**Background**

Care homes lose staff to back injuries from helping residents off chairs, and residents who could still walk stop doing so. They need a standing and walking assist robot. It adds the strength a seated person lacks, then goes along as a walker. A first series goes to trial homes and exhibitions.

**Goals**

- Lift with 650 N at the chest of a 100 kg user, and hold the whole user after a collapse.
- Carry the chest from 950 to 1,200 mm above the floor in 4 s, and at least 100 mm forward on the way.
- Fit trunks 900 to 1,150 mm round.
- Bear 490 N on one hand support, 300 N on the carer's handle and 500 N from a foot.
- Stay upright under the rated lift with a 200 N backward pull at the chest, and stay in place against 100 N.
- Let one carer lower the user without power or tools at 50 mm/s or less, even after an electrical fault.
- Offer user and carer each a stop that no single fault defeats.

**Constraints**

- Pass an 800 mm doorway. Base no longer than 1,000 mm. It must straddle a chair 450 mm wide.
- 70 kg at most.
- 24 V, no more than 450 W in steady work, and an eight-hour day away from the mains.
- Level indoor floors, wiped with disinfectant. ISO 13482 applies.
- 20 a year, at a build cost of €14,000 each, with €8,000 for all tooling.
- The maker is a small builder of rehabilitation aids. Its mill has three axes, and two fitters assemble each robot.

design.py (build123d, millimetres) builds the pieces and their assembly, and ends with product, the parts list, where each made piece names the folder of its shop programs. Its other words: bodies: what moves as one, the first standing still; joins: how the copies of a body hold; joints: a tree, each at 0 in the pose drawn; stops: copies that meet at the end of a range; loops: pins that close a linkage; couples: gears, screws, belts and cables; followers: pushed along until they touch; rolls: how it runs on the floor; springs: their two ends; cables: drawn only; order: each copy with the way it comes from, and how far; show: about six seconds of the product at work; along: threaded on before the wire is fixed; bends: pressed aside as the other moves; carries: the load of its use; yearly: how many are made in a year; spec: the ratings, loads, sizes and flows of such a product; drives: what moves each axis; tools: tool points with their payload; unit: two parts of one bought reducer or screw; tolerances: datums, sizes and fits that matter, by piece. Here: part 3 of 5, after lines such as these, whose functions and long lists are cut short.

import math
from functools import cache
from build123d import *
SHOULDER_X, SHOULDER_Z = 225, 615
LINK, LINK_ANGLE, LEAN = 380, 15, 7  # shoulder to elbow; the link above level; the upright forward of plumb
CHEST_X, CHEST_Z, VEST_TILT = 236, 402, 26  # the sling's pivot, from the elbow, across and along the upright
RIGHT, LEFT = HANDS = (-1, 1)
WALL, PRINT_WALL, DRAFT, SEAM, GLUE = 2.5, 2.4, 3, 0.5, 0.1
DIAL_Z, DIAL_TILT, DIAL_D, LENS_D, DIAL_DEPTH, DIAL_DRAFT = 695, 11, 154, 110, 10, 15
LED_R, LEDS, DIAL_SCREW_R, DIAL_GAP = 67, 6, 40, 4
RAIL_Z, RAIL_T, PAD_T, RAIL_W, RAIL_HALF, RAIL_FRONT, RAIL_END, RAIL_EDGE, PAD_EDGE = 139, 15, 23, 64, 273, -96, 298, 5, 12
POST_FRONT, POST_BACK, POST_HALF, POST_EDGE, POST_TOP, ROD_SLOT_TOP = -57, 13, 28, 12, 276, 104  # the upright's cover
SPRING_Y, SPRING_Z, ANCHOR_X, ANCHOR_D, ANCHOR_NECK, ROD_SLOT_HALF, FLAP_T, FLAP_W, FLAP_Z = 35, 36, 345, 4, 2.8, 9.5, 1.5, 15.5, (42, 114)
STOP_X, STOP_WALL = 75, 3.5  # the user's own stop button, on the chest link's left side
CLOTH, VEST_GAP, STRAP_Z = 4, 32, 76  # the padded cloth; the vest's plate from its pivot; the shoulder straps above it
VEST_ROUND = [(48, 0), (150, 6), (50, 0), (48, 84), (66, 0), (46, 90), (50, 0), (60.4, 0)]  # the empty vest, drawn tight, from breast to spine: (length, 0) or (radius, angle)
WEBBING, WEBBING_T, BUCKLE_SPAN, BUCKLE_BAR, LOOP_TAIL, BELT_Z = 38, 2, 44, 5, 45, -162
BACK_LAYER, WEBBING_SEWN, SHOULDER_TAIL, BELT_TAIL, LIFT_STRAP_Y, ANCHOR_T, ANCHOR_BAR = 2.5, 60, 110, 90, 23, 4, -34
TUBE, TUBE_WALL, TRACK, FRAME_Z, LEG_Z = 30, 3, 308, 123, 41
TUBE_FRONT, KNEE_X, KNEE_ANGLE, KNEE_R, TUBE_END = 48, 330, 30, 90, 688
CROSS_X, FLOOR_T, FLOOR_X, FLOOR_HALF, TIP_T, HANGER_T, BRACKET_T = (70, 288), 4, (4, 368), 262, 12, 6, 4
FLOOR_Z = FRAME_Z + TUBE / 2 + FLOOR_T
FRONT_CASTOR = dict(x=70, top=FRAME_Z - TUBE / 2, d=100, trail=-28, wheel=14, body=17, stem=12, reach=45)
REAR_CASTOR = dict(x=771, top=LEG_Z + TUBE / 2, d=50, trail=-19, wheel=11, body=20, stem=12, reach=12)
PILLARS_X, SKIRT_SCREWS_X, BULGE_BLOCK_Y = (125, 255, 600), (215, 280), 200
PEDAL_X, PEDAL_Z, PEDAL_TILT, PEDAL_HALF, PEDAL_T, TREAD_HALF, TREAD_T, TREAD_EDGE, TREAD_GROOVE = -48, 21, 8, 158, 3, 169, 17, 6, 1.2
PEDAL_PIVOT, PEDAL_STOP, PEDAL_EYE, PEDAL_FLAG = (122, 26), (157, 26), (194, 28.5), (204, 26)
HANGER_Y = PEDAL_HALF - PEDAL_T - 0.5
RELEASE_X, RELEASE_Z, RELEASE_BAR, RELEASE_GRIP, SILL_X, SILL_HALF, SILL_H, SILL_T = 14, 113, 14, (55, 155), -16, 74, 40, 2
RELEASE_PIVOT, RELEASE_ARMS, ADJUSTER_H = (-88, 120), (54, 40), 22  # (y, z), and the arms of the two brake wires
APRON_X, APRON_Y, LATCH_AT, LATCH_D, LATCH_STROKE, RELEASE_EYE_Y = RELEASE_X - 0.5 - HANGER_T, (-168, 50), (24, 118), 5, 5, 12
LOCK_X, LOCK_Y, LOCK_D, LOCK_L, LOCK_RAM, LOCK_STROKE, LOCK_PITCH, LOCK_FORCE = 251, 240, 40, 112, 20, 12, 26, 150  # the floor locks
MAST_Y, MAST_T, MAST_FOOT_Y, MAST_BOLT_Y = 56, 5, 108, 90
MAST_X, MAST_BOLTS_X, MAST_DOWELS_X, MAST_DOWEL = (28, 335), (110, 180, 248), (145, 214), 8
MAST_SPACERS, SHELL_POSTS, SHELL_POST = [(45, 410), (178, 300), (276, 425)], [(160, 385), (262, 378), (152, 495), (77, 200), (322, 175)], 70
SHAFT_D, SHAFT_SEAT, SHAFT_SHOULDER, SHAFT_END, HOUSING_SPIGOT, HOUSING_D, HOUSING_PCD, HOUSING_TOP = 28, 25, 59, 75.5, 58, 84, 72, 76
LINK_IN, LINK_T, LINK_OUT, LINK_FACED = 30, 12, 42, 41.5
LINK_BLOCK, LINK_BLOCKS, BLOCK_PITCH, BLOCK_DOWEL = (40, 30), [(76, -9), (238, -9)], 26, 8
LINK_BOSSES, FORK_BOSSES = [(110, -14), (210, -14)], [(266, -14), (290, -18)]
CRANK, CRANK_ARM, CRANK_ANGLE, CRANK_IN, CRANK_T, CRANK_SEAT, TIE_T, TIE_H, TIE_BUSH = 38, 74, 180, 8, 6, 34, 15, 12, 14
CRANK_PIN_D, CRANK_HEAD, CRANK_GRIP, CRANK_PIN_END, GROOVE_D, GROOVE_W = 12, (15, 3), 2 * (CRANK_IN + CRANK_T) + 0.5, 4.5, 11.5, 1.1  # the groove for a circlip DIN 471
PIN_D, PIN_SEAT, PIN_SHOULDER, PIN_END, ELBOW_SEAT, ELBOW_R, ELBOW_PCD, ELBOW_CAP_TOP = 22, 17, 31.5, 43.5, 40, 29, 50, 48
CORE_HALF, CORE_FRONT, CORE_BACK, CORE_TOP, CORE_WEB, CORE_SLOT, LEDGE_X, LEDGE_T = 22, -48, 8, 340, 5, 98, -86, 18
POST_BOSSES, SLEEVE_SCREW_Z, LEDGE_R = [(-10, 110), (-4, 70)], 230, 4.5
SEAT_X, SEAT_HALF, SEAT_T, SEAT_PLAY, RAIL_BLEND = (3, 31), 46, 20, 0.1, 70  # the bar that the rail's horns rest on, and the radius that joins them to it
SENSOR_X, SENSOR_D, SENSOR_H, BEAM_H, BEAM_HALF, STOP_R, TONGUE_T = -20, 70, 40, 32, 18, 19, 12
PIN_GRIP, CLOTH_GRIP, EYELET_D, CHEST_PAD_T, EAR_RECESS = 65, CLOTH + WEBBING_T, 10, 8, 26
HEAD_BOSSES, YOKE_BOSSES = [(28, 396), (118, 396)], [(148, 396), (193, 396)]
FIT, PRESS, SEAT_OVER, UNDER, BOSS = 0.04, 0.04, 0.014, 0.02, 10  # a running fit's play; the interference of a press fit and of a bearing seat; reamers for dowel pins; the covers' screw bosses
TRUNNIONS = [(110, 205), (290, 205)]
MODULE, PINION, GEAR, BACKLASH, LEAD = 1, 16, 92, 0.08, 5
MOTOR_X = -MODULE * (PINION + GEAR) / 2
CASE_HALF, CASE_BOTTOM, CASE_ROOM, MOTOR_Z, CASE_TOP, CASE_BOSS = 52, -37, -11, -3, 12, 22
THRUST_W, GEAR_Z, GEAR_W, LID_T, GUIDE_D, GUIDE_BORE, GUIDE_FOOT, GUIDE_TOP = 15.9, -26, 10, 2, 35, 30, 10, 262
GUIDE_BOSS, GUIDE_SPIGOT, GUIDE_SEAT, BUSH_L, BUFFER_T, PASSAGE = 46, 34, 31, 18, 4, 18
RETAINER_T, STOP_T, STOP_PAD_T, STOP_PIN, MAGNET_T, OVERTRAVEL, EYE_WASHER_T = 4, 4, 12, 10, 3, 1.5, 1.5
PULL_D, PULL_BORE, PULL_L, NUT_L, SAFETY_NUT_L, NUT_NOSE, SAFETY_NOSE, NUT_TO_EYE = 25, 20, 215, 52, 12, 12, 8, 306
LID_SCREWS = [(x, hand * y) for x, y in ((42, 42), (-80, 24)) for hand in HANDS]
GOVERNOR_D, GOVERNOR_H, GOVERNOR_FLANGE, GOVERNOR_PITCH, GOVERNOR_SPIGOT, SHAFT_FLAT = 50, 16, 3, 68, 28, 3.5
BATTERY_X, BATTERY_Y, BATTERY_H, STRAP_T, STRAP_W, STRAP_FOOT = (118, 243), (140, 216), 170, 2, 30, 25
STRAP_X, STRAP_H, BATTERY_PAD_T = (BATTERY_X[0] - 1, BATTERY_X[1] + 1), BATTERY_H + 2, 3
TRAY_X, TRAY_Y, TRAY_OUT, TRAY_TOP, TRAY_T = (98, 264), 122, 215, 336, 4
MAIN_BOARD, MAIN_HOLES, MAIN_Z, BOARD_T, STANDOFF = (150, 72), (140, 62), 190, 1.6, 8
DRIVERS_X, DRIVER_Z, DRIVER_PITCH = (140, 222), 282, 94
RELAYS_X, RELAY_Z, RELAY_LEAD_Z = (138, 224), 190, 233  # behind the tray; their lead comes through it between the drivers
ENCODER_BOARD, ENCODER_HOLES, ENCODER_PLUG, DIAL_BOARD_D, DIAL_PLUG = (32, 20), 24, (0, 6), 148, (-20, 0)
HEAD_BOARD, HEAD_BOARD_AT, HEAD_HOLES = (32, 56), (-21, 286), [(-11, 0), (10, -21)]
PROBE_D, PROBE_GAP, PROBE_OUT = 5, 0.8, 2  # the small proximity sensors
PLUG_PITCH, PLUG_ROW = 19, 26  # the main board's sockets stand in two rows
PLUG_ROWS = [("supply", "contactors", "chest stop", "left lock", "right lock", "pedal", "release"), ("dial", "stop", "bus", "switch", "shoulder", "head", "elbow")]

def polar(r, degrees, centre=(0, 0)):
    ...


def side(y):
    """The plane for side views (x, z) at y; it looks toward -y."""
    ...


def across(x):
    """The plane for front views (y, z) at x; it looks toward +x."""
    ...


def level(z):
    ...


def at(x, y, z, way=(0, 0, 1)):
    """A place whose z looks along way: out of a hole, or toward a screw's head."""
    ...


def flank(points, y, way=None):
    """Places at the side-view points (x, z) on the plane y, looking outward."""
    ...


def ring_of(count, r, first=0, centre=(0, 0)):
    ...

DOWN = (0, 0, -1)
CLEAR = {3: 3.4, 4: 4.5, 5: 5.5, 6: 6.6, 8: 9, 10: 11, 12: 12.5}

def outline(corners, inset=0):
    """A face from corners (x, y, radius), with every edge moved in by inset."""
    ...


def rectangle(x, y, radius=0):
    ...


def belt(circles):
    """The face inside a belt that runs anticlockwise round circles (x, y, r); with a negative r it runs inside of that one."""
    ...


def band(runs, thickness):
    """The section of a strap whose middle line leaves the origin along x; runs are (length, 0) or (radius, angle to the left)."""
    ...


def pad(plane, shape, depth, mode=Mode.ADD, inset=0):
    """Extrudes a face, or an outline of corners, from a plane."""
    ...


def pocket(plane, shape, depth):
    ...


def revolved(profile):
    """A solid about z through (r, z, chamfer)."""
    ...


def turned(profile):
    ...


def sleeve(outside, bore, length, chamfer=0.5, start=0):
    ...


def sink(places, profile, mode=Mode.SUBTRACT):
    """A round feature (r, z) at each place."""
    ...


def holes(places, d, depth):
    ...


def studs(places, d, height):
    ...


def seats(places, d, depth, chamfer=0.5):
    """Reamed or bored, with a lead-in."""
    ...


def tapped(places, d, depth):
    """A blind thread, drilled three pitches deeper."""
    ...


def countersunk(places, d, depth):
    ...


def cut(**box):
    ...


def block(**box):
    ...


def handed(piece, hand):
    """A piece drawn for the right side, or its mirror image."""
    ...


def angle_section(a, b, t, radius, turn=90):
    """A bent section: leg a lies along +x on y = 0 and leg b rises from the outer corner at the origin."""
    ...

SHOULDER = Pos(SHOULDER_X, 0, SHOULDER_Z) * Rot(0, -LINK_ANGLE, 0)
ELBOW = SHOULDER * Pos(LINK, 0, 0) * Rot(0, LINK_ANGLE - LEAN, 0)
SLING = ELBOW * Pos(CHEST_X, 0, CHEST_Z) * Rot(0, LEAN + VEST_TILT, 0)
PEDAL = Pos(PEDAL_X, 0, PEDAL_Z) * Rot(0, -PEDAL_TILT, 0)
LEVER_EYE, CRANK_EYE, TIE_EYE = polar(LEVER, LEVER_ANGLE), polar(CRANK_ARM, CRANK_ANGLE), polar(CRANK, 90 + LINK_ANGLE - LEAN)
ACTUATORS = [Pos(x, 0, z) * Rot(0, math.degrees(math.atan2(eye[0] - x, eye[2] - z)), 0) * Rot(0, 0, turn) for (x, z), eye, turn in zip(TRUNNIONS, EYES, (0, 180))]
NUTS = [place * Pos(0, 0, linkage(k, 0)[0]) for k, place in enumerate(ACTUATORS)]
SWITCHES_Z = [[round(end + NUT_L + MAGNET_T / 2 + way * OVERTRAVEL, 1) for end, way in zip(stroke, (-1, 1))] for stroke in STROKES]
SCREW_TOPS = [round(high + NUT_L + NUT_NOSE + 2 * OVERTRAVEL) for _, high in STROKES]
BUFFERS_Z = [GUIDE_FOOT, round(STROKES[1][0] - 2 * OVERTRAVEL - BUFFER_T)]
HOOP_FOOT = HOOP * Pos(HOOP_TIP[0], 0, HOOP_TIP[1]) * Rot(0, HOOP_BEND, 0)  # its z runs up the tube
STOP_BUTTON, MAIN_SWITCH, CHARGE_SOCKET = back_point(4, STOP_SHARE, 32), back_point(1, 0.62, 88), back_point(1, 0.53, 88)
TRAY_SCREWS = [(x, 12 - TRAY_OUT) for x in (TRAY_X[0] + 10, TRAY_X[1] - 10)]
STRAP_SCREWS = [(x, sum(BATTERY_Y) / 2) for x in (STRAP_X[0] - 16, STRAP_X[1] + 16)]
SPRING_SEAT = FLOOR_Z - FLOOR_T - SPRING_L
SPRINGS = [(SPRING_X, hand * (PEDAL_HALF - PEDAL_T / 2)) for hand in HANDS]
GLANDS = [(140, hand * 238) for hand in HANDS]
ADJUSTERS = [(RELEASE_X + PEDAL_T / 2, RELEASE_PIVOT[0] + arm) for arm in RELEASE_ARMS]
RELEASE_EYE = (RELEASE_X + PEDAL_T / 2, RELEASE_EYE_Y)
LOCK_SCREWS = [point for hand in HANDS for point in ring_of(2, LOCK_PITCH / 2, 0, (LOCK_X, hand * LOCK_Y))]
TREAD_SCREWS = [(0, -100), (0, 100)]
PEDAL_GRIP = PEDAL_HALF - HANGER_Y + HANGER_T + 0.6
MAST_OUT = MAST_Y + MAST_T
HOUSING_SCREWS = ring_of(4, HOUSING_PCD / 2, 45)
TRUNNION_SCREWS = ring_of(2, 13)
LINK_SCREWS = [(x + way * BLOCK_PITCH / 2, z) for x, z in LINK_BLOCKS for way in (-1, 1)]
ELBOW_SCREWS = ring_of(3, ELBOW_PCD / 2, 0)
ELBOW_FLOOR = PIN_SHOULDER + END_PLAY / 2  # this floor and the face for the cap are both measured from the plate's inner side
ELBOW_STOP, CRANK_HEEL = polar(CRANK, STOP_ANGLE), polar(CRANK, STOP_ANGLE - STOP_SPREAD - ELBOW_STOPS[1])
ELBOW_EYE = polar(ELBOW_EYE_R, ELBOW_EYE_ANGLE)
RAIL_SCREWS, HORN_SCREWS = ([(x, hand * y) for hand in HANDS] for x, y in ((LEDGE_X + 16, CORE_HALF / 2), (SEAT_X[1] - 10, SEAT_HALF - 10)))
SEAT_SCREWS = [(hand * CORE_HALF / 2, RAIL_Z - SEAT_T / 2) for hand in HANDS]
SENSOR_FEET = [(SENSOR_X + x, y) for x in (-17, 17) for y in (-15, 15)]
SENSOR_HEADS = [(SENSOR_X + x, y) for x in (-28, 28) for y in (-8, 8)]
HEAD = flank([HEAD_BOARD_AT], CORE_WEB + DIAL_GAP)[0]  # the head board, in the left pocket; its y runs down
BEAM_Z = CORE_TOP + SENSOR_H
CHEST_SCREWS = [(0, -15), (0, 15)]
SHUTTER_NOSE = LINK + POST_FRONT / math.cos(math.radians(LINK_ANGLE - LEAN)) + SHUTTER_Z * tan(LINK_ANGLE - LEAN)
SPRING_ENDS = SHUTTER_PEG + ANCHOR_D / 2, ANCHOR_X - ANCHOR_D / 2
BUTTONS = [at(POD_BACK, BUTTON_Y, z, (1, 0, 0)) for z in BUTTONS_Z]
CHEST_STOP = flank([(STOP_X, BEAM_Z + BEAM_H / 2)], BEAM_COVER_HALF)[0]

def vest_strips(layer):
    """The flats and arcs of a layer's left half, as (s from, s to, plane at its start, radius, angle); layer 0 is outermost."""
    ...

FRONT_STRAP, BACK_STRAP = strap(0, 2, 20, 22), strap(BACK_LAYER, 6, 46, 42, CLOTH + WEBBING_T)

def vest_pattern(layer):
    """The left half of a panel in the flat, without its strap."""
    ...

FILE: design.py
def vest_half(layer, over=None):
    """A panel's left half, laid round the oval strip by strip, with its strap."""
    pattern, strips = outline(vest_pattern(layer)), vest_strips(layer)
    with BuildPart() as panel:
        for start, end, plane, radius, _ in strips:
            part = pattern & outline(rectangle((start, end), (-500, 500)))
            if not part or not part.faces():
                continue
            part = Pos(-start, 0) * part.faces()[0]
            if not radius:
                pad(plane.offset(-CLOTH / 2), part, CLOTH)
                continue
            ends = [sorted(v.Y for v in group) for group in part.vertices().group_by(Axis.X, tol_digits=3)]
            length, sections = part.bounding_box().max.X, []
            for k in range(7):
                low, high = (ends[0][n] + (ends[-1][n] - ends[0][n]) * k / 6 for n in (0, -1))
                place = plane.location * Pos(0, 0, radius) * Rot(0, -math.degrees(length * k / 6 / radius), 0) * Pos(0, 0, -radius)
                sections.append(place * Wire.make_polygon([(0, low, -CLOTH / 2), (0, high, -CLOTH / 2), (0, high, CLOTH / 2), (0, low, CLOTH / 2)]))
            add(Solid.make_loft(sections))
        if over:
            root, width = strap_root(layer, over), math.dist(*over[:2])
            bend = Axis(root.from_local_coords((0, 0, over[2])), root.x_dir)
            section = root.location * Face(Wire.make_polygon([(0, 0, -CLOTH / 2), (width, 0, -CLOTH / 2), (width, 0, CLOTH / 2), (0, 0, CLOTH / 2)]))
            add(Solid.revolve(section, over[3], bend))
            pad(Plane(strap_level(layer, over)).offset(-CLOTH / 2), rectangle((0, width), (0, over[4])), CLOTH)
    return panel.part


def strap_root(layer, over):
    start, _, plane, _, _ = next(strip for strip in vest_strips(layer) if strip[1] > over[0][0])
    a, b = (plane.from_local_coords((s - start, z)) for s, z in over[:2])
    return Plane(a, x_dir=b - a, z_dir=plane.z_dir)


def strap_level(layer, over):
    """The start of a strap's level part: x across it, y along it, z down."""
    return strap_root(layer, over).location * Pos(0, 0, over[2]) * Rot(over[3], 0, 0) * Pos(0, 0, -over[2])


def make_vest_front():
    with BuildPart() as panel:
        add(vest_half(0, FRONT_STRAP))
        mirror(about=Plane.XZ)
        holes([at(VEST_GAP, y, z, (-1, 0, 0)) for y, z in CHEST_SCREWS], EYELET_D + 0.2, 10)
    return panel.part


def make_vest_side(hand):
    return handed(vest_half(1), -hand)


def make_vest_back():
    with BuildPart() as panel:
        add(vest_half(BACK_LAYER, BACK_STRAP))
        mirror(about=Plane.XZ)
    return panel.part


def both_sides(place):
    """A place on the vest's left, and its mirror image for a piece that is symmetric about its own x."""
    plane = Plane(place)
    flip = lambda v: (v.X, -v.Y, v.Z)
    return [Plane(flip(plane.origin), x_dir=flip(plane.x_dir), z_dir=flip(plane.z_dir)).location, place]


# Front and back are two halves that only the four buckles join. Each shoulder lets out by 200, and the belt from 800 round to 1280.
# The lift goes from the anchor plate through the two lift straps into the belt.
FOLD = (CLOTH + WEBBING_T) / 2  # the radius of a strap round a bar
BELT_LAYER, TAIL_LAYER = 1 + FOLD / CLOTH, 1 - FOLD / CLOTH
BUCKLE_REACH = BUCKLE_SPAN / 2 + BUCKLE_BAR + 1  # from a buckle's middle to where its strap starts to bend
STRAP_MIDDLE = Pos(math.dist(*BACK_STRAP[:2]) / 2, 0, 0)
BUCKLES = both_sides(strap_level(BACK_LAYER, BACK_STRAP) * STRAP_MIDDLE * Pos(0, BUCKLE_REACH, -2 * FOLD) * Rot(180, 0, 90))  # x runs to the rear, z outward
BUCKLES += both_sides(vest_strips(1)[5][2].location * Pos(-BUCKLE_REACH, BELT_Z, 0) * Rot(180, 0, 0))
WEBBINGS = both_sides(strap_root(BACK_LAYER, BACK_STRAP).location * STRAP_MIDDLE * Pos(0, -WEBBING_SEWN, -FOLD) * Rot(0, 0, 90))
LOOP_L = FRONT_STRAP[4] + BUCKLE_BAR + 3


def round_vest(layer, *strips, way=1):
    """The runs of a strap that follows these strips of the oval."""
    return [(size - CLOTH * layer * bool(angle), way * angle) for size, angle in (VEST_ROUND[k] for k in strips)]


def webbing_runs(name):
    """Each strap's middle line, with z toward the user; the belts' are halves."""
    _, _, radius, angle, _ = BACK_STRAP
    tab, front, lift = (BUCKLE_BAR + 1, 0), (VEST_ROUND[4][0] - BUCKLE_REACH - BUCKLE_SPAN / 2, 0), (ANCHOR_BAR - BELT_Z + WEBBING / 2, 0)
    return {
        "shoulder": [(WEBBING_SEWN, 0), (radius + FOLD, angle), tab, (FOLD, -180), tab, (radius + 3 * FOLD, -angle), (SHOULDER_TAIL, 0)],
        "loop": [(LOOP_L, 0), (FOLD, 180), (LOOP_L, 0), (30, -15), (LOOP_TAIL, 0)],
        "lift": [lift, (FOLD, 180), lift],
        "front": [*round_vest(BELT_LAYER, 0, 1, 2, 3), front, (FOLD, -180), front, (VEST_ROUND[3][0] - CLOTH * TAIL_LAYER, -40), (1, 0)],
        "back": [(VEST_ROUND[7][0] + VEST_ROUND[6][0], 0), *round_vest(BELT_LAYER, 5), tab, (FOLD, -180), tab, *round_vest(TAIL_LAYER, 5, way=-1), (BELT_TAIL + 10, 0), (FOLD, 180), (BELT_TAIL, 0)],
    }[name]


def make_webbing(name):
    with BuildPart() as webbing:
        pad(side(WEBBING / 2), band(webbing_runs(name), WEBBING_T), WEBBING)
    return webbing.part


def make_belt(name):
    with BuildPart() as webbing:
        pad(side(WEBBING / 2), band(webbing_runs(name), WEBBING_T), WEBBING)
        mirror(about=Plane.YZ)
    return webbing.part


def buckle_end(way, inner):
    """One half of a buckle from x = inner outward, with the slot and the bar for its strap."""
    fold, wide = way * BUCKLE_SPAN / 2, (-WEBBING / 2 - SEAM, WEBBING / 2 + SEAM)
    pad(level(-4), [(inner, -23), (fold + way * BUCKLE_BAR, -23, 3), (fold + way * BUCKLE_BAR, 23, 3), (inner, 23)], 10)
    cut(x=(fold - way * 4.5, fold), y=wide)
    for z in (CLOTH / 2, 10), (-10, -CLOTH / 2):
        cut(x=(fold, 2 * fold), y=wide, z=z)


def make_strap_buckle():
    with BuildPart() as socket:
        buckle_end(-1, 10)
        cut(x=(-15, 10), y=(-20.5, 20.5), z=(-2, 4))
        for hand in HANDS:
            pocket(level(-4), rectangle((-12, 2), (hand * 16, hand * 30), 3), 10)
    return socket.part

def make_buckle_plug():
    with BuildPart() as plug:
        buckle_end(1, 10)
        block(x=(-10, 10), y=(-3, 3), z=(-1.8, 3.8))
        for hand in HANDS:
            pad(level(-1.8), [(x, hand * y) for x, y in ((10, 17), (10, 20), (1.9, 20), (1.9, 23), (-11, 19), (-11, 17))], 5.6)
    return plug.part


# ---------------------------------------------------------------- ball-screw actuator, two alike but for their strokes
CASE_PLAN = [(CASE_HALF, -CASE_HALF, 12), (CASE_HALF, CASE_HALF, 12), (-38, CASE_HALF, 20), (MOTOR_X - 34, 33, 8), (MOTOR_X - 34, -33, 8), (-38, -CASE_HALF, 20)]
CASE_STEP = rectangle((MOTOR_X - 44, MOTOR_X + 30.5), (-CASE_HALF - 10, CASE_HALF + 10))
MOTOR_SCREWS = ring_of(4, 35, 45, (MOTOR_X, 0))  # 60 mm servo flange: spigot 50, four holes on 70
RETAINER_SCREWS = ring_of(4, 21.5, 45)
GOVERNOR_SCREWS, GOVERNOR_Z = ring_of(2, GOVERNOR_PITCH / 2, 90, (MOTOR_X, 0)), CASE_BOTTOM - LID_T


def gear_room():
    with BuildSketch(mode=Mode.PRIVATE) as room:
        Circle(MODULE * GEAR / 2 + 2.5)
        with Locations((MOTOR_X, 0)):
            Circle(GOVERNOR_SPIGOT / 2)
    return room.face()


def make_gear_case():
    with BuildPart() as case:
        pad(level(CASE_BOTTOM), CASE_PLAN, CASE_TOP - CASE_BOTTOM)
        pocket(level(MOTOR_Z), CASE_STEP, 30)
        studs([at(0, 0, CASE_TOP)], GUIDE_BOSS, CASE_BOSS - CASE_TOP)
        pocket(level(CASE_BOTTOM), gear_room(), CASE_ROOM - CASE_BOTTOM)
        seats([at(0, 0, CASE_ROOM, DOWN)], 32, THRUST_W)
        holes([at(0, 0, CASE_ROOM, DOWN)], 26, THRUST_W + 1)
        holes([at(0, 0, CASE_BOSS)], PASSAGE, 30)
        seats([at(0, 0, CASE_BOSS)], GUIDE_SPIGOT, CASE_BOSS - GUIDE_FOOT)
        seats([at(MOTOR_X, 0, MOTOR_Z)], 50, 3.2)
        holes([at(MOTOR_X, 0, MOTOR_Z)], 22, 10)
        tapped([at(x, y, MOTOR_Z) for x, y in MOTOR_SCREWS], 4, 10)
        tapped([at(x, y, CASE_BOTTOM, DOWN) for x, y in LID_SCREWS + GOVERNOR_SCREWS], 4, 10)
        tapped([at(x, y, CASE_ROOM, DOWN) for x, y in RETAINER_SCREWS], 4, 10)
        for hand in HANDS:
            seats(flank([(0, 0)], hand * CASE_HALF), 16, 13)
        holes([at(24, 0, CASE_BOSS - 5, (1, 0, 0))], 4, 9)  # M4
    return case.part


def make_case_lid():
    with BuildPart() as lid:
        pad(level(CASE_BOTTOM - LID_T), CASE_PLAN, LID_T)
        with Locations(*LID_SCREWS, *GOVERNOR_SCREWS):
            Hole(CLEAR[4] / 2)
        holes([at(MOTOR_X, 0, CASE_BOTTOM)], GOVERNOR_SPIGOT + 0.4, LID_T)
    return lid.part


def make_governor_drum():
    """Bought. Above the motor's top speed the rotor's shoes rub in it, so that a freed arm sinks little faster than it is driven, whatever the electrics do."""
    with BuildPart() as drum:
        pad(level(-GOVERNOR_FLANGE), belt([(0, 0, GOVERNOR_D / 2 + 1), (0, GOVERNOR_PITCH / 2, 6), (0, 0, GOVERNOR_D / 2 + 1), (0, -GOVERNOR_PITCH / 2, 6)]), GOVERNOR_FLANGE)
        spigot = (GOVERNOR_SPIGOT - FIT) / 2
        add(revolved([(0, -GOVERNOR_H), (GOVERNOR_D / 2, -GOVERNOR_H, 1), (GOVERNOR_D / 2, 0), (spigot, 0), (spigot, LID_T + 3, 0.5), (0, LID_T + 3)]))
        sink([at(0, 0, 0)], [(4.1, LID_T + 3), (4.1, -2), (GOVERNOR_D / 2 - 2, -2), (GOVERNOR_D / 2 - 2, 1.5 - GOVERNOR_H)])
        holes([at(0, y, 0) for _, y in GOVERNOR_SCREWS], CLEAR[4], GOVERNOR_FLANGE)
    return drum.part


def make_governor_rotor():
    with BuildPart() as rotor:
        add(plain_ring(GOVERNOR_D - 5, 8, GOVERNOR_H - 3.7, 1.6 - GOVERNOR_H))
        block(x=(SHAFT_FLAT, 5), y=(-3, 3), z=(1.6 - GOVERNOR_H, -2.1))
    return rotor.part


def make_bearing_retainer():
    with BuildPart() as retainer:
        add(plain_ring(58, 27, RETAINER_T, CASE_ROOM - RETAINER_T))
        countersunk([at(x, y, CASE_ROOM - RETAINER_T, DOWN) for x, y in RETAINER_SCREWS], 4, RETAINER_T)
    return retainer.part


def toothed(teeth):
    """An involute spur gear's outline, a tooth on +x."""
    pitch = MODULE * teeth / 2
    base, root, tip = pitch * math.cos(math.radians(20)), pitch - 1.25 * MODULE, pitch + MODULE
    involute = lambda r: math.degrees(math.tan(a := math.acos(min(base / r, 1))) - a)
    half = lambda r: math.degrees((math.pi * MODULE / 2 - BACKLASH) / (2 * pitch)) + involute(pitch) - involute(r)
    radii, edges = [root, pitch - MODULE / 4, tip], []
    for k in range(teeth):
        a = 360 * k / teeth
        edges += [
            Edge.make_three_point_arc(*(polar(r, a - half(r)) for r in radii)),
            Edge.make_line(polar(tip, a - half(tip)), polar(tip, a + half(tip))),
            Edge.make_three_point_arc(*(polar(r, a + half(r)) for r in radii[::-1])),
            Edge.make_line(polar(root, a + half(root)), polar(root, a + 360 / teeth - half(root))),
        ]
    return Face(Wire(edges))


def gear_blank():
    tip, top = MODULE * (GEAR / 2 + 1), GEAR_Z + GEAR_W
    return turned([(6, GEAR_Z, 0.5), (tip, GEAR_Z), (tip, top), (9.5, top), (9.5, CASE_ROOM, 0.3), (6, CASE_ROOM, 0.5)])


def make_gear():
    with BuildPart() as gear:
        add(gear_blank())
        pad(level(GEAR_Z), toothed(GEAR), 20, Mode.INTERSECT)
        cut(x=(0, 7.8), y=(-2, 2))  # keyway, DIN 6885
        with Locations(*ring_of(6, 27)):
            Hole(9)
    return gear.part


PINION_Z, PINION_TOP, PINION_PIN_Z, PINION_HUB = (GEAR_Z - 1, GEAR_Z + GEAR_W + 1), MOTOR_Z - 4, MOTOR_Z - 8, 13
PINION_BORE, PINION_TIP = 8.03, MODULE * (PINION / 2 + 1)  # bonded with retaining compound, which takes up the play


def pinion_blank():
    low, high = PINION_Z
    return turned([(PINION_BORE / 2, low, 0.3), (PINION_TIP, low), (PINION_TIP, high), (PINION_HUB / 2, high), (PINION_HUB / 2, PINION_TOP, 0.3), (PINION_BORE / 2, PINION_TOP, 0.3)])


def make_pinion():
    """A pin through hub and shaft carries the motor's and the brake's torque."""
    with BuildPart() as pinion:
        add(pinion_blank())
        pad(level(PINION_Z[0]), toothed(PINION), PINION_TOP - PINION_Z[0], Mode.INTERSECT)
        holes([at(PINION_HUB / 2, 0, PINION_PIN_Z, (1, 0, 0))], 3 - UNDER, PINION_HUB)
    return pinion.part


def make_guide_tube():
    r, spigot, seat = GUIDE_D / 2, (GUIDE_SPIGOT - FIT) / 2, GUIDE_TOP - BUSH_L - 1
    return turned([(GUIDE_BORE / 2, GUIDE_FOOT), (spigot, GUIDE_FOOT, 0.5), (spigot, CASE_BOSS + 1), (r, CASE_BOSS + 1), (r, GUIDE_TOP, 0.3), (GUIDE_SEAT / 2, GUIDE_TOP, 0.5), (GUIDE_SEAT / 2, seat), (GUIDE_BORE / 2, seat)])


def make_guide_bush():
    bore, r = PULL_D / 2 + 0.1, (GUIDE_SEAT - FIT) / 2
    return turned([(bore, GUIDE_TOP - BUSH_L, 0.5), (r, GUIDE_TOP - BUSH_L, 0.8), (r, GUIDE_TOP), (GUIDE_D / 2 - 0.1, GUIDE_TOP), (GUIDE_D / 2 - 0.1, GUIDE_TOP + 4, 1), (bore, GUIDE_TOP + 4, 0.5)])


def make_buffer():
    """The ball nut's lower stop, past the limit switch."""
    return plain_ring(GUIDE_BORE - 1, PASSAGE, BUFFER_T)


def make_stroke_sleeve():
    """Raises the buffer to the end of the elbow's shorter stroke."""
    return sleeve(GUIDE_BORE - 0.4, PASSAGE, BUFFERS_Z[1] - GUIDE_FOOT, start=GUIDE_FOOT)


def make_nut_stop():
    """The ball nut's upper stop: it slides on a shoulder screw in the end of the ball screw, against a rubber pad."""
    return sleeve(PULL_BORE - 0.6, STOP_PIN + 0.2, STOP_T, 0.3)


def make_stop_pad():
    """Takes the lowered load at the end of the stroke; squeezed by a third, it fills the pull tube."""
    return plain_ring(17, STOP_PIN, STOP_PAD_T, STOP_T)


PULL_TOP = NUT_L + PULL_L


def make_pull_tube():
    """M22 x 1 in both ends, each with its relief; z from the safety nut's lower face."""
    end = [(11, 0), (11, 14), (11.1, 14), (11.1, 17), (PULL_BORE / 2, 17)]
    return turned([(PULL_D / 2, NUT_L, 0.3), (PULL_D / 2, PULL_TOP, 0.3), *[(r, PULL_TOP - z) for r, z in end], *[(r, NUT_L + z) for r, z in end[::-1]]])


def make_tube_plug():
    """M22 x 1 outside, M12 inside."""
    with BuildPart() as plug:
        add(revolved([(6, PULL_TOP - 13), (11, PULL_TOP - 13, 0.8), (11, PULL_TOP - 2), (10.2, PULL_TOP - 2), (10.2, PULL_TOP), (PULL_D / 2 - 0.1, PULL_TOP), (PULL_D / 2 - 0.1, PULL_TOP + 6, 0.5), (6, PULL_TOP + 6)]))
        for hand in HANDS:
            cut(y=(hand * 11, hand * 20), z=(PULL_TOP + 1, PULL_TOP + 7))  # flats for a 22 spanner
    return plug.part


def make_rod_end():
    with BuildPart() as eye:
        pad(side(6), belt([(0, 0, 16), (0, -16, 6)]), 12)
        studs([at(0, 0, -54)], 12, 36)
        holes(flank([(0, 0)], 6), 21.06, 12)
    return eye.part


def make_rod_end_ball():
    return turned([(6, -CRANK_IN), (7.7, -CRANK_IN), (10.5, -6), (10.5, 6), (7.7, CRANK_IN), (6, CRANK_IN)])


def make_ball_screw(top):
    shoulder = CASE_ROOM + THRUST_W
    with BuildPart() as screw:
        add(revolved([(0, GEAR_Z - 8), (6, GEAR_Z - 8, 0.6), (6, shoulder), (8, shoulder), (8, top, 1), (0, top)]))
        holes([at(0, 0, top)], 8, 16)
        cut(x=(3.5, 7), y=(-2, 2), z=(GEAR_Z + 1.5, GEAR_Z + 13.5))
    return screw.part


def make_gear_key():
    with BuildPart() as key:
        block(x=(3.5, 7.5), y=(-2, 2), z=(GEAR_Z + 1.5, GEAR_Z + 13.5))
    return key.part


def make_ball_nut():
    recess = SAFETY_NUT_L + SAFETY_NOSE + 2
    return turned([(8.03, recess), (11, recess), (11, SAFETY_NUT_L), (14, SAFETY_NUT_L, 0.5), (14, NUT_L, 0.5), (11, NUT_L), (11, NUT_L + NUT_NOSE, 0.6), (8.03, NUT_L + NUT_NOSE)])


def make_safety_nut():
    """Comes screwed into the ball nut and locked; its plain thread runs clear in the groove, and takes the load if the balls are lost."""
    return turned([(8.03, 0), (14, 0, 0.5), (14, SAFETY_NUT_L, 0.5), (11, SAFETY_NUT_L), (11, SAFETY_NUT_L + SAFETY_NOSE, 0.6), (8.03, SAFETY_NUT_L + SAFETY_NOSE)])


MOTOR_L, BRAKE_L, CODER_L = 78, 32, 18
BRAKE_PIVOT, BRAKE_ARM = (12, MOTOR_L + 24), 34  # the hand release: (y, z), and the arm of its wire
BRAKE_WIRE_Y = BRAKE_PIVOT[0] + BRAKE_ARM


def motor_block(z, length, bore):
    pad(level(z), [(*polar(r, 90 * k + a),) for k in range(4) for r, a in ((math.hypot(30, 13), -math.degrees(math.atan2(13, 30))), (math.hypot(30, 13), math.degrees(math.atan2(13, 30))))], length)
    holes([at(0, 0, z + length)], bore, length)


def make_motor_stator():
    with BuildPart() as stator:
        motor_block(6, MOTOR_L - 6, 8.1)
        pad(level(0), rectangle((-30, 30), (-30, 30), 4), 6)
        studs([at(0, 0, -3)], 49.98, 3)
        holes([at(0, 0, 6)], 8.1, 9)
        holes([at(0, 0, MOTOR_L - 10)], 31, MOTOR_L - 24)
        holes([at(x - MOTOR_X, y, 6) for x, y in MOTOR_SCREWS], CLEAR[4], 6)
    return stator.part


def make_motor_brake():
    with BuildPart() as brake:
        motor_block(MOTOR_L, BRAKE_L, 8.1)
        holes([at(0, 0, MOTOR_L + 12)], 45, 6)
        y, z = BRAKE_PIVOT
        holes([at(4.1, y, z, (1, 0, 0))], 8.1, 8.2)
        pocket(across(-4.1), [(y, z - 1.8), (31, z - 5.5), (31, z + 1.5), (y, z + 1.5)], 8.2)
        pad(level(MOTOR_L), rectangle((-6, 6), (26, BRAKE_WIRE_Y + 5), 3), 4)  # the lug that the sheath bears on
        holes([at(0, BRAKE_WIRE_Y, MOTOR_L + 4)], 2.5, 4)
    return brake.part


def make_brake_lever():
    """Drawn down, it lifts the armature against the brake's own springs."""
    y, z = BRAKE_PIVOT
    with BuildPart() as lever:
        studs([at(-4, y, z, (1, 0, 0))], 8, 8)
        block(x=(-4, 4), y=(y, BRAKE_WIRE_Y + 4), z=(z - 1.5, z + 1.5))
        holes([at(0, BRAKE_WIRE_Y, z + 1.5)], 2, 3)
    return lever.part


def make_motor_encoder():
    with BuildPart() as encoder:
        z = MOTOR_L + BRAKE_L
        add(revolved([(14, z), (26, z), (26, z + CODER_L, 2), (0, z + CODER_L), (0, z + 10), (14, z + 10)]))
    return encoder.part


def make_motor_rotor():
    z, end = MOTOR_L + BRAKE_L, GOVERNOR_Z - GOVERNOR_H + 2 - MOTOR_Z
    with BuildPart() as rotor:
        add(revolved([(0, end), (4, end, 0.4), (4, 14.2), (15, 14.2), (15, MOTOR_L - 10.2), (4, MOTOR_L - 10.2), (4, MOTOR_L + 7), (22, MOTOR_L + 7), (22, MOTOR_L + 11), (4, MOTOR_L + 11), (4, z + 4), (12, z + 4), (12, z + 6), (0, z + 6)]))
        holes([at(4, 0, PINION_PIN_Z - MOTOR_Z, (1, 0, 0))], 3, 8)
        cut(x=(SHAFT_FLAT, 5), z=(end, end + GOVERNOR_H - 2))  # drives the governor
    return rotor.part


def make_limit_switch():
    with BuildPart() as switch:
        Cylinder(GUIDE_D / 2 + 1, 10)
        block(x=(GUIDE_D / 2 - 2, GUIDE_D / 2 + 8), y=(-4, 4), z=(-11, 11))
        Hole(GUIDE_D / 2)
    return switch.part


# ---------------------------------------------------------------- electrics
TRAY_FACE, TRAY_MID = -TRAY_Y - TRAY_T, sum(TRAY_X) / 2
MAIN_POINTS = [(x * MAIN_HOLES[0] / 2, y * MAIN_HOLES[1] / 2) for x in HANDS for y in HANDS]
MAIN = side(TRAY_FACE + TRAY_T - STANDOFF).location * Pos(TRAY_MID, MAIN_Z)
MAIN_PLUGS = {name: (PLUG_PITCH * (k - 3), hand * PLUG_ROW) for hand, row in zip(HANDS, PLUG_ROWS) for k, name in enumerate(row)}
DRIVERS = flank([(x, DRIVER_Z) for x in DRIVERS_X], TRAY_FACE)
DRIVER_SCREWS = [place * Pos(0, hand * DRIVER_PITCH / 2, 0) for place in DRIVERS for hand in HANDS]
BATTERY_PLUGS = [(x, BATTERY_Y[1] + 14, FLOOR_Z + 70) for x in (140, 215)]
*CONTACTORS, FUSE = (Pos(x, 38 - TRAY_OUT, FLOOR_Z + TRAY_T) for x in (134, 180, 222))
RELAYS = flank([(x, RELAY_Z) for x in RELAYS_X], -TRAY_Y, 1)  # y runs down
FOOT_SCREWS = [place * Pos(0, hand * 23, 0) for place in (*CONTACTORS, FUSE, *RELAYS) for hand in HANDS]


def make_tray():
    with BuildPart() as tray:
        pad(Plane((TRAY_X[1], -TRAY_Y, FLOOR_Z), x_dir=(0, -1, 0), z_dir=(-1, 0, 0)), angle_section(TRAY_OUT - TRAY_Y, TRAY_TOP - FLOOR_Z, TRAY_T, TRAY_T), TRAY_X[1] - TRAY_X[0])
        holes([at(x, y, FLOOR_Z + TRAY_T) for x, y in TRAY_SCREWS], CLEAR[4], TRAY_T)
        holes([at(*SPRINGS[0], FLOOR_Z + TRAY_T)], 8, TRAY_T)  # clears the spring screw's tip
        holes(DRIVER_SCREWS + FOOT_SCREWS, 4, TRAY_T)  # M4
        holes(flank([(TRAY_MID + x, MAIN_Z + z) for x, z in MAIN_POINTS], TRAY_FACE), 4.2, TRAY_T)
        holes(flank([(TRAY_MID, RELAY_LEAD_Z)], TRAY_FACE), 7, TRAY_T)  # the relays' lead
    return tray.part


def make_battery():
    with BuildPart() as battery:
        pad(across(BATTERY_X[0]), rectangle(BATTERY_Y, (FLOOR_Z, FLOOR_Z + BATTERY_H), 6), BATTERY_X[1] - BATTERY_X[0])
        chamfer([e for e in battery.edges() if abs(e.center().X - sum(BATTERY_X) / 2) > 10], 2)
        for x, y, z in BATTERY_PLUGS:
            block(x=(x - 10, x + 10), y=(BATTERY_Y[1], y), z=(z, z + 24))  # keyed plugs: load and charge
    return battery.part


def make_battery_strap():
    (a, b), top, t, y = STRAP_X, FLOOR_Z + STRAP_H, STRAP_T, sum(BATTERY_Y) / 2
    under = [(a - STRAP_FOOT, FLOOR_Z), (a, FLOOR_Z, 2 * t), (a, top, t), (b, top, t), (b, FLOOR_Z, 2 * t), (b + STRAP_FOOT, FLOOR_Z)]
    above = [(b + STRAP_FOOT, FLOOR_Z + t), (b + t, FLOOR_Z + t, t), (b + t, top + t, 2 * t), (a - t, top + t, 2 * t), (a - t, FLOOR_Z + t, t), (a - STRAP_FOOT, FLOOR_Z + t)]
    with BuildPart() as strap:
        pad(side(y + STRAP_W / 2), under + above, STRAP_W)
        holes([at(x, y, FLOOR_Z + t) for x, y in STRAP_SCREWS], CLEAR[4], t)
    return strap.part


def make_battery_pad():
    """Foam under the strap, squeezed by a third."""
    y = sum(BATTERY_Y) / 2
    with BuildPart() as foam:
        pad(level(FLOOR_Z + STRAP_H - BATTERY_PAD_T), rectangle((BATTERY_X[0] + 4, BATTERY_X[1] - 4), (y - STRAP_W / 2, y + STRAP_W / 2), 3), BATTERY_PAD_T)
    return foam.part


def flanged_box(x, y, height, pitch):
    """A bought unit with a 3 mm foot and two screw holes."""
    with BuildPart() as unit:
        pad(level(0), rectangle((-x / 2, x / 2), (-pitch / 2 - 5, pitch / 2 + 5), 3), 3)
        pad(level(3), rectangle((-x / 2, x / 2), (-y / 2, y / 2), 2), height - 3)
        with Locations(*ring_of(2, pitch / 2, 90)):
            Hole(CLEAR[4] / 2)
    return unit.part


def make_servo_driver():
    with BuildPart() as driver:
        add(flanged_box(72, 82, 28, DRIVER_PITCH))
        for x in (-22, 22):
            block(x=(x - 11, x + 11), y=(18, 32), z=(28, 38))  # keyed plugs: motor and supply
            block(x=(x - 11, x + 11), y=(-32, -22), z=(28, 35))  # encoder and bus
    return driver.part


def bare_board(size, points, d):
    with BuildPart() as board:
        pad(level(0), rectangle((-size[0] / 2, size[0] / 2), (-size[1] / 2, size[1] / 2), 3), BOARD_T)
        with Locations(*points):
            Hole(d / 2)
    return board.part


def make_main_board():
    return bare_board(MAIN_BOARD, MAIN_POINTS, 3.2)


def make_head_board():
    return bare_board(HEAD_BOARD, HEAD_HOLES, 3.2)


def make_encoder_board():
    return bare_board(ENCODER_BOARD, ring_of(2, ENCODER_HOLES / 2), 3.2)


def panel_part(d, head, depth):
    """A bought button, switch or socket with a threaded neck; head is its outline (r, z) above the panel."""
    return turned([(0, -depth), (d / 2, -depth, 0.5), (d / 2, 0), *head, (0, head[-1][1])])


# ---------------------------------------------------------------- standard parts
SOCKET = {3: (5.5, 2.5), 4: (7, 3), 5: (8.5, 4), 6: (10, 5), 8: (13, 6), 10: (16, 8), 12: (18, 10)}
BUTTON_HEAD = {3: (5.7, 2), 4: (7.6, 2.5), 5: (9.5, 3), 6: (10.5, 4), 8: (14, 5)}


def hexagon(af):
    return ring_of(6, af / math.sqrt(3))


@cache
def standard(name):
    """A screw or pin by its catalogue name; a screw's origin is where its head bears."""
    kind, size = name.split()
    d, length = (float(v) for v in size.lstrip("M").split("x"))
    r = d / 2
    shank = [(0, -length), (r, -length, min(0.12 * d, 0.6))]
    with BuildPart() as part:
        if kind == "ISO4762":
            add(revolved([*shank, (r, 0), (SOCKET[d][0] / 2, 0), (SOCKET[d][0] / 2, d, 0.1 * d), (0, d)]))
            pocket(level(0.45 * d), hexagon(SOCKET[d][1]), d)
        elif kind == "ISO7380":
            head = BUTTON_HEAD[d][0] / 2
            add(revolved([*shank, (r, 0), (head, 0), (head, 0.08 * d), (0.88 * head, 0.24 * d), (0.66 * head, 0.42 * d), (0.42 * head, 0.55 * d), (0, 0.55 * d)]))
            pocket(level(0.2 * d), hexagon(BUTTON_HEAD[d][1]), d)
        elif kind == "ISO10642":
            add(revolved([*shank, (r, -0.62 * d), (1.12 * d, 0), (0, 0)]))
            pocket(level(-0.44 * d), hexagon(BUTTON_HEAD[d][1]), d)
        elif kind == "ISO4026":
            add(revolved([*shank, (r, 0), (0, 0)]))
            pocket(level(-min(0.39 * length, d)), hexagon(r), d)
        elif kind == "TAPPING":
            add(revolved([(0, -length), (0.1 * d, -length), (r, 0.8 * d - length), (r, 0), (0.95 * d, 0), (0.95 * d, 0.48 * d), (0.62 * d, 0.83 * d), (0, 0.83 * d)]))
            for x, y in (0.45, 0.1), (0.1, 0.45):
                cut(x=(-x * d, x * d), y=(-y * d, y * d), z=(0.4 * d, d))
        else:
            add(revolved([(0, 0), (r, 0, 0.1 * d), (r, length, 0.1 * d), (0, length)]))
    return part.part


def nut(d, af, height, collar=0):
    with BuildPart() as part:
        pad(level(0), hexagon(af), height)
        if collar:
            sink([at(0, 0, height)], [(af * 0.47, 0), (af * 0.4, collar)], Mode.ADD)
        Hole(d / 2)
    return part.part


def plain_ring(outside, bore, width, start=0):
    return turned([(bore / 2, start), (outside / 2, start), (outside / 2, start + width), (bore / 2, start + width)])


def bearing_ring(outside, bore, width, start=0):
    return sleeve(outside, bore, width, 0.6, start)


def cable_gland():
    with BuildPart() as gland:
        pad(level(0), hexagon(19), 3.5)
        sink([at(0, 0, 0)], [(8, -8), (8, 0), (7.6, 0), (7.6, 5.5), (10.6, 5.5), (10.6, 19), (7.6, 25)], Mode.ADD)
        Hole(4.2)
    return gland.part


def hex_post(length):
    with BuildPart() as post:
        pad(level(0), hexagon(8), length)
        studs([at(0, 0, -6)], 5, 6)
        holes([at(0, 0, length)], 5, 12)
    return post.part


def thumb_screw():
    return turned([(0, -12), (2, -12, 0.4), (2, 0), (4, 0), (4, 6), (8, 6, 0.4), (8, 9.5, 0.4), (0, 9.5)])


def proximity_sensor(d):
    return turned([(0, 0), (d / 2, 0, 0.5), (d / 2, 30, 0.3), (0, 30)])


def circlip():
    with BuildPart() as clip:
        add(plain_ring(15, GROOVE_D, 1))
        pad(level(0), rectangle((5.8, 9), (-3.5, 3.5), 1), 1)
        cut(x=(0, 10), y=(-0.6, 0.6))
        holes([at(7.4, y, 1) for y in (-2, 2)], 1.7, 1)
    return clip.part


def e_clip():
    with BuildPart() as clip:
        add(plain_ring(12, 6, 0.7))
        cut(x=(0, 10), y=(-2.6, 2.6))
    return clip.part


# ---------------------------------------------------------------- where each copy lies; right before left, shoulder before elbow
HOME = Location()
UPSIDE = Rot(180, 0, 0)


def on(base, places):
    return [base * place for place in places]


def both(points, y):
    return flank(points, -y) + flank(points, y)


def axial(base, x=0, z=0):
    """Both sides' places for a piece whose z is the distance from the middle plane."""
    return [base * flank([(x, z)], 0, hand)[0] for hand in HANDS]


def each(bases, places):
    return [base * place for base in bases for place in places]


def lifted(points, z, way=Location()):
    return [Pos(x, y, z) * way for x, y in points]


SHOULDER_ENDS, ELBOW_ENDS, FIXED_ENDS = axial(SHOULDER), axial(SHOULDER, LINK), axial(HOME, SHOULDER_X, SHOULDER_Z)
TRUNNION_ENDS = [axial(HOME, x, z)[k] for k in (0, 1) for x, z in TRUNNIONS]
ENCODERS = [FIXED_ENDS[1] * Pos(0, 0, HOUSING_TOP + 4), ELBOW_ENDS[1] * Pos(0, 0, ELBOW_CAP_TOP) * Rot(0, 0, 90)]
MOTORS = each(ACTUATORS, [Pos(MOTOR_X, 0, MOTOR_Z)])
BRAKES = [motor * Rot(0, 0, turn) for motor, turn in zip(MOTORS, (180, 0))]  # both hand releases look to the right
ROTOR_TURN = Rot(0, 0, 180 / PINION)
PINIONS = each(ACTUATORS, [Pos(MOTOR_X, 0, 0) * ROTOR_TURN])
ROD_ENDS = each(NUTS, [Pos(0, 0, NUT_TO_EYE)])
TIE = SHOULDER * Pos(0, 0, CRANK)
CASTORS = {end: [Pos(size["x"], hand * TRACK, 0) for hand in HANDS] for end, size in (("Front", FRONT_CASTOR), ("Rear", REAR_CASTOR))}
HOOP_SIDES = [HOOP_FOOT * Rot(0, 0, 180), HOOP_FOOT]
PANEL_PARTS = [STOP_BUTTON, MAIN_SWITCH, CHARGE_SOCKET]
DIAL_BOARD_Z = -DIAL_DEPTH - WALL - DIAL_GAP - BOARD_T
RELEASE, LATCH = (at(APRON_X, y, z, (-1, 0, 0)) for y, z in (RELEASE_PIVOT, LATCH_AT))
LOCKS = [Pos(LOCK_X, hand * LOCK_Y, 0) for hand in HANDS]


def castor_places(end, size):
    hubs = each(CASTORS[end], flank([(size["trail"], size["d"] / 2)], 0, 1))
    tyres = each(hubs, [UPSIDE * Pos(0, 0, size["body"] / 2), Pos(0, 0, size["body"] / 2)])
    return {f"{end} castor stem": CASTORS[end], f"{end} castor body": CASTORS[end], f"{end} castor wheels": hubs, f"{end} castor tyre": tyres}


PLACES = {
    **{name: [HOME] for name in ("Floor plate", "Right mast plate", "Left mast plate", "Front shell", "Right side shell", "Left side shell", "Right bulge", "Left bulge", "Right base cover", "Left base cover", "Right skirt", "Left skirt", "Tray", "Battery", "Battery strap", "Battery pad", "Release lever", "Release grip")},
    **{name: [SHOULDER] for name in ("Right link plate", "Left link plate", "Right link cover", "Left link cover", "Right fork cover", "Left fork cover")},
    **{name: [ELBOW] for name in ("Upright", "Force sensor", "Chest beam", "Rail", "Rail seat", "Rail pad", "Upright sleeve", "Right elbow cover", "Left elbow cover", "Right head cover", "Left head cover", "Right yoke cover", "Left yoke cover")},
    **{name: [SLING] for name in ("Buckle tongue", "Vest front", "Right vest side", "Left vest side", "Vest back")},
    **{name: ACTUATORS for name in ("Gear case", "Case lid", "Bearing retainer", "Thrust inner ring", "Thrust outer ring", "Gear key", "Gear", "Guide tube", "Guide bush")},
    **{name: NUTS for name in ("Ball nut", "Safety nut", "Pull tube", "Ram magnet", "Tube plug")},
    **{name: MOTORS for name in ("Motor stator", "Motor encoder")},
    **{name: BRAKES for name in ("Motor brake", "Brake lever")},
    **castor_places("Front", FRONT_CASTOR),
    **castor_places("Rear", REAR_CASTOR),
    **{f"{name} pillar": [Pos(0, hand * TRACK, 0) for hand in HANDS] for name in ("Front", "Middle", "Rear")},
    "Side tube": [Pos(0, hand * TRACK, 0) for hand in HANDS],
    "Cross tube": [Pos(x, 0, FRAME_Z) for x in CROSS_X],
    "Castor sleeve": each(CASTORS["Front"], [Pos(0, 0, FRONT_CASTOR["top"])]),
    "Castor nut": each(CASTORS["Front"], [Pos(0, 0, FRONT_CASTOR["top"] + TUBE)]),
    "Tip plate": each(CASTORS["Rear"], [Pos(0, 0, REAR_CASTOR["top"])]),
    "Pillar screw": [at(x, hand * TRACK, (FRAME_Z if x < KNEE_X else LEG_Z) - TUBE / 2, DOWN) for hand in HANDS for x in PILLARS_X],
    "Skirt screw": both([(x, FRAME_Z) for x in SKIRT_SCREWS_X], TRACK + TUBE / 2 + 4),
    "Pedal hanger": [Pos(0, hand * (HANGER_Y - HANGER_T / 2), 0) for hand in HANDS],
    "Pedal": [PEDAL],
    "Tread": [PEDAL],
    "Pedal mat": [PEDAL],
    "Tread screw": on(PEDAL, lifted(TREAD_SCREWS, 0, UPSIDE)),
    "Pedal pin": on(PEDAL, both([PEDAL_PIVOT], PEDAL_HALF)) + [RELEASE],
    "Pedal clip": each(on(PEDAL, both([PEDAL_PIVOT], PEDAL_HALF - PEDAL_GRIP - 0.72)), [Rot(0, 0, 180)]) + [Plane((APRON_X + PEDAL_GRIP + 0.72, *RELEASE_PIVOT), x_dir=(0, 0, 1), z_dir=(-1, 0, 0)).location],
    "Pedal stop pin": on(PEDAL, both([PEDAL_STOP], HANGER_Y - HANGER_T)),
    "Pedal spring": lifted(SPRINGS, SPRING_SEAT),
    "Spring screw": lifted(SPRINGS, FLOOR_Z - FLOOR_T, UPSIDE),
    "Cable gland": lifted(GLANDS, FLOOR_Z),
    "Pedal sensor": on(PEDAL, flank([PEDAL_EYE], HANGER_Y - 0.5, -1)),
    "Elbow sensor": on(SHOULDER, flank([ELBOW_EYE], -CRANK_IN - CRANK_T - PROBE_GAP)),
    "Elbow sensor nut": on(SHOULDER, flank([ELBOW_EYE], -LINK_OUT)),
    "Sensor nut": on(PEDAL, flank([PEDAL_EYE], HANGER_Y - HANGER_T, -1)),
    "Release lug": [Pos(APRON_X, 0, 0)],
    "Latch body": [LATCH],
    "Latch pin": [LATCH],
    "Release sensor": lifted([RELEASE_EYE], FLOOR_Z - FLOOR_T - PROBE_OUT),
    "Release sensor nut": lifted([RELEASE_EYE], FLOOR_Z + SILL_T),
    "Floor lock": LOCKS,
    "Lock foot": LOCKS,
    "Lock screw": lifted(LOCK_SCREWS, FLOOR_Z),
    "Sill": [Pos(SILL_X, 0, FLOOR_Z)],
    "Cable adjuster": lifted(ADJUSTERS, FLOOR_Z + SILL_T),
    "Adjuster nut": lifted(ADJUSTERS, FLOOR_Z + SILL_T),
    "Mast bolt": [Pos(x, hand * MAST_BOLT_Y, FLOOR_Z + MAST_T) for hand in HANDS for x in MAST_BOLTS_X],
    "Mast nut": [Pos(x, hand * MAST_BOLT_Y, FLOOR_Z - FLOOR_T) * UPSIDE for hand in HANDS for x in MAST_BOLTS_X],
    "Mast dowel": [Pos(x, hand * MAST_BOLT_Y, FLOOR_Z - FLOOR_T - 0.5) for hand in HANDS for x in MAST_DOWELS_X],
    "Mast spacer": flank(MAST_SPACERS, 0, RIGHT),
    "Spacer screw": both(MAST_SPACERS, MAST_OUT),
    "Bearing housing": FIXED_ENDS,
    "Bearing cap": FIXED_ENDS,
    "Housing screw": each(FIXED_ENDS, lifted(HOUSING_SCREWS, HOUSING_TOP + 4)),
    "Shoulder outer ring": each(FIXED_ENDS, [Pos(0, 0, SHAFT_SHOULDER)]),
    "Shoulder inner ring": each(FIXED_ENDS, [Pos(0, 0, SHAFT_SHOULDER)]),
    "Shim": each(FIXED_ENDS, [Pos(0, 0, SHAFT_SHOULDER + 15)]),
    "Shoulder shaft": SHOULDER_ENDS[1:],
    "Shoulder ring": SHOULDER_ENDS,
    "Shaft set screw": [SHOULDER * at(0, hand * (LINK_IN + LINK_T / 2), 1 - SHAFT_D / 2 - 12, DOWN) for hand in HANDS],
    "Encoder magnet": [SHOULDER_ENDS[1] * Pos(0, 0, SHAFT_END - 1.5), ELBOW_ENDS[1] * Pos(0, 0, PIN_END - 1.5)],
    "Encoder board": ENCODERS,
    "Encoder screw": each(ENCODERS, lifted(ring_of(2, ENCODER_HOLES / 2), BOARD_T)),
    "Trunnion": TRUNNION_ENDS,
    "Trunnion screw": each(TRUNNION_ENDS, lifted(TRUNNION_SCREWS, MAST_OUT + 5)),
    "Trunnion bush": [place for base in ACTUATORS for place in axial(base)],
    "Retainer screw": each(ACTUATORS, lifted(RETAINER_SCREWS, CASE_ROOM - RETAINER_T, UPSIDE)),
    "Gear nut": each(ACTUATORS, [Pos(0, 0, GEAR_Z) * UPSIDE]),
    "Motor rotor": each(MOTORS, [ROTOR_TURN]),
    "Pinion": PINIONS,
    "Pinion pin": each(PINIONS, [at(-6, 0, PINION_PIN_Z, (1, 0, 0))]),
    "Motor screw": each(ACTUATORS, lifted(MOTOR_SCREWS, MOTOR_Z + 6)),
    "Lid screw": each(ACTUATORS, lifted(LID_SCREWS, CASE_BOTTOM - LID_T, UPSIDE)),
    **{name: each(ACTUATORS, [Pos(MOTOR_X, 0, GOVERNOR_Z) * turn]) for name, turn in (("Governor drum", HOME), ("Governor rotor", ROTOR_TURN))},
    "Governor screw": each(ACTUATORS, lifted(GOVERNOR_SCREWS, GOVERNOR_Z - GOVERNOR_FLANGE, UPSIDE)),

    "Guide set screw": each(ACTUATORS, [at((GUIDE_SPIGOT - FIT) / 2 + 5, 0, CASE_BOSS - 5, (1, 0, 0))]),
    "Limit switch": [place * Pos(0, 0, z) for place, heights in zip(ACTUATORS, SWITCHES_Z) for z in heights],
    "Ball screw": ACTUATORS[:1],
    "Short ball screw": ACTUATORS[1:],
    "Stroke sleeve": ACTUATORS[1:],
    "Buffer": [place * Pos(0, 0, z) for place, z in zip(ACTUATORS, BUFFERS_Z)],
    **{name: [place * Pos(0, 0, top) for place, top in zip(ACTUATORS, SCREW_TOPS)] for name in ("Nut stop", "Stop pad", "Nut stop screw")},
    "Rod end nut": each(NUTS, [Pos(0, 0, PULL_TOP + 6)]),
    "Rod end": ROD_ENDS,
    "Rod end ball": each(ROD_ENDS, flank([(0, 0)], 0, 1)),
    "Link block": [SHOULDER * Pos(x, 0, z) for x, z in LINK_BLOCKS],
    "Eye washer": axial(SHOULDER, *LEVER_EYE) + axial(SHOULDER, *CRANK_EYE),
    "Link screw": on(SHOULDER, both(LINK_SCREWS, LINK_OUT)),
    "Link dowel": on(SHOULDER, flank(LINK_BLOCKS, LINK_OUT - 2, RIGHT)),
    "Lever sleeve": axial(SHOULDER, *LEVER_EYE),
    "Lever bolt": on(SHOULDER, flank([LEVER_EYE], -LINK_OUT)),
    "Crank bolt": on(SHOULDER, flank([CRANK_EYE], -CRANK_IN - CRANK_T)),
    "Lever nut": on(SHOULDER, flank([LEVER_EYE], LINK_OUT)),
    "Crank nut": on(SHOULDER, flank([CRANK_EYE], CRANK_IN + CRANK_T)),
    "Crank plate": [SHOULDER * Pos(0, hand * (CRANK_IN + CRANK_T / 2), 0) for hand in HANDS],
    "Crank hub": SHOULDER_ENDS[:1],
    "Crank pin": on(TIE, flank([(0, 0)], CRANK_IN + CRANK_T)),
    "Crank clip": each(on(TIE, flank([(0, 0)], CRANK_IN + CRANK_T - CRANK_GRIP - 0.05)), [Rot(0, 0, 90)]),
    "Crank dowel": on(SHOULDER, flank([CRANK_HEEL], CRANK_IN + CRANK_T, RIGHT)),
    "Elbow stop pin": on(SHOULDER, flank([ELBOW_STOP], LINK_OUT - 2, RIGHT)),
    "Tie rod": [TIE],
    "Tie bush": on(TIE, flank([(0, 0), (LINK, 0)], 0, RIGHT)),
    "Tie pin": on(ELBOW, flank([TIE_EYE], CORE_HALF + 0.5, RIGHT)),
    "Elbow pin": axial(ELBOW)[1:],
    "Elbow ring": axial(ELBOW),
    "Elbow set screw": [ELBOW * at(0, -(CORE_HALF + CRANK_IN) / 2, 1 - PIN_D / 2 - 10, DOWN)],
    "Elbow outer ring": each(ELBOW_ENDS, [Pos(0, 0, ELBOW_FLOOR)]),
    "Elbow inner ring": each(ELBOW_ENDS, [Pos(0, 0, PIN_SHOULDER)]),
    "Elbow cap": ELBOW_ENDS,
    "Elbow cap screw": each(ELBOW_ENDS, lifted(ELBOW_SCREWS, ELBOW_CAP_TOP)),
    "Link cover screw": on(SHOULDER, flank(LINK_BOSSES + FORK_BOSSES, 3)),
    "Upright cover screw": on(ELBOW, flank(POST_BOSSES + HEAD_BOSSES + YOKE_BOSSES, 3)),
    "Sleeve screw": [ELBOW * at(POST_BACK, 0, SLEEVE_SCREW_Z, (1, 0, 0))],
    "Rail screw": on(ELBOW, lifted(RAIL_SCREWS, RAIL_Z, UPSIDE) + lifted(HORN_SCREWS, RAIL_Z + RAIL_T)),
    "Seat screw": [ELBOW * at(SEAT_X[1], y, z, (1, 0, 0)) for y, z in SEAT_SCREWS],
    "Elbow shutter": [SHOULDER * Pos(SHUTTER_NOSE, 0, 0)],
    "Shutter spring": [SHOULDER * at(SPRING_ENDS[0], hand * SPRING_Y, SPRING_Z, (1, 0, 0)) for hand in HANDS],
    "Spring anchor": [SHOULDER * Pos(ANCHOR_X, hand * SPRING_Y, SPRING_Z) for hand in HANDS],
    "Rod flap": [ELBOW * Pos(0, hand * (FLAP_W + SEAM) / 2, 0) for hand in HANDS],
    "Head board": [ELBOW * HEAD],
    "Head spacer": on(ELBOW * HEAD, lifted(HEAD_HOLES, -DIAL_GAP)),
    "Head board screw": on(ELBOW * HEAD, lifted(HEAD_HOLES, BOARD_T)),
    "Sensor screw": on(ELBOW, lifted(SENSOR_FEET, CORE_TOP + 8)),
    "Beam screw": on(ELBOW, lifted(SENSOR_HEADS, BEAM_Z + BEAM_H - 7)),
    "Catch screw": [ELBOW * Pos(SENSOR_X, 0, CORE_TOP)],
    "Sling stop pin": on(ELBOW, flank([(CHEST_X - STOP_R, CHEST_Z)], BEAM_HALF, RIGHT)),
    "Release pin": axial(ELBOW, CHEST_X, CHEST_Z)[1:],
    "Ear plug": axial(ELBOW, CHEST_X, CHEST_Z)[:1],
    "Chest stop button": [ELBOW * CHEST_STOP],
    "Chest stop nut": [ELBOW * CHEST_STOP * Pos(0, 0, -STOP_WALL) * UPSIDE],
    "Button": on(ELBOW, BUTTONS),
    "Button nut": each(on(ELBOW, BUTTONS), [Pos(0, 0, -PRINT_WALL) * UPSIDE]),
    "Chest plate": [SLING * Pos(VEST_GAP, 0, 0)],
    "Anchor plate": [SLING * Pos(VEST_GAP + 3 + CLOTH_GRIP, 0, 0)],
    "Chest eyelet": [SLING * at(VEST_GAP + 3, y, z, (1, 0, 0)) for y, z in CHEST_SCREWS],
    "Chest pad": [SLING * Pos(VEST_GAP + 3 + CLOTH_GRIP + ANCHOR_T, 0, 0)],
    "Chest screw": [SLING * at(VEST_GAP + 3 + CLOTH_GRIP + ANCHOR_T, y, z, (1, 0, 0)) for y, z in CHEST_SCREWS],
    "Webbing": on(SLING, WEBBINGS),
    "Strap buckle": on(SLING, BUCKLES),
    "Buckle plug": on(SLING, BUCKLES),
    "Buckle loop": on(SLING, each(BUCKLES[:2], [Pos(-BUCKLE_SPAN / 2 - LOOP_L, 0, -FOLD)])),
    "Lift strap": [SLING * vest_strips(0)[0][2].location * Pos(hand * LIFT_STRAP_Y, BELT_Z - WEBBING / 2, FOLD) * Rot(0, 0, 90) for hand in HANDS],
    "Front belt": [SLING * vest_strips(BELT_LAYER)[0][2].location * Pos(0, BELT_Z)],
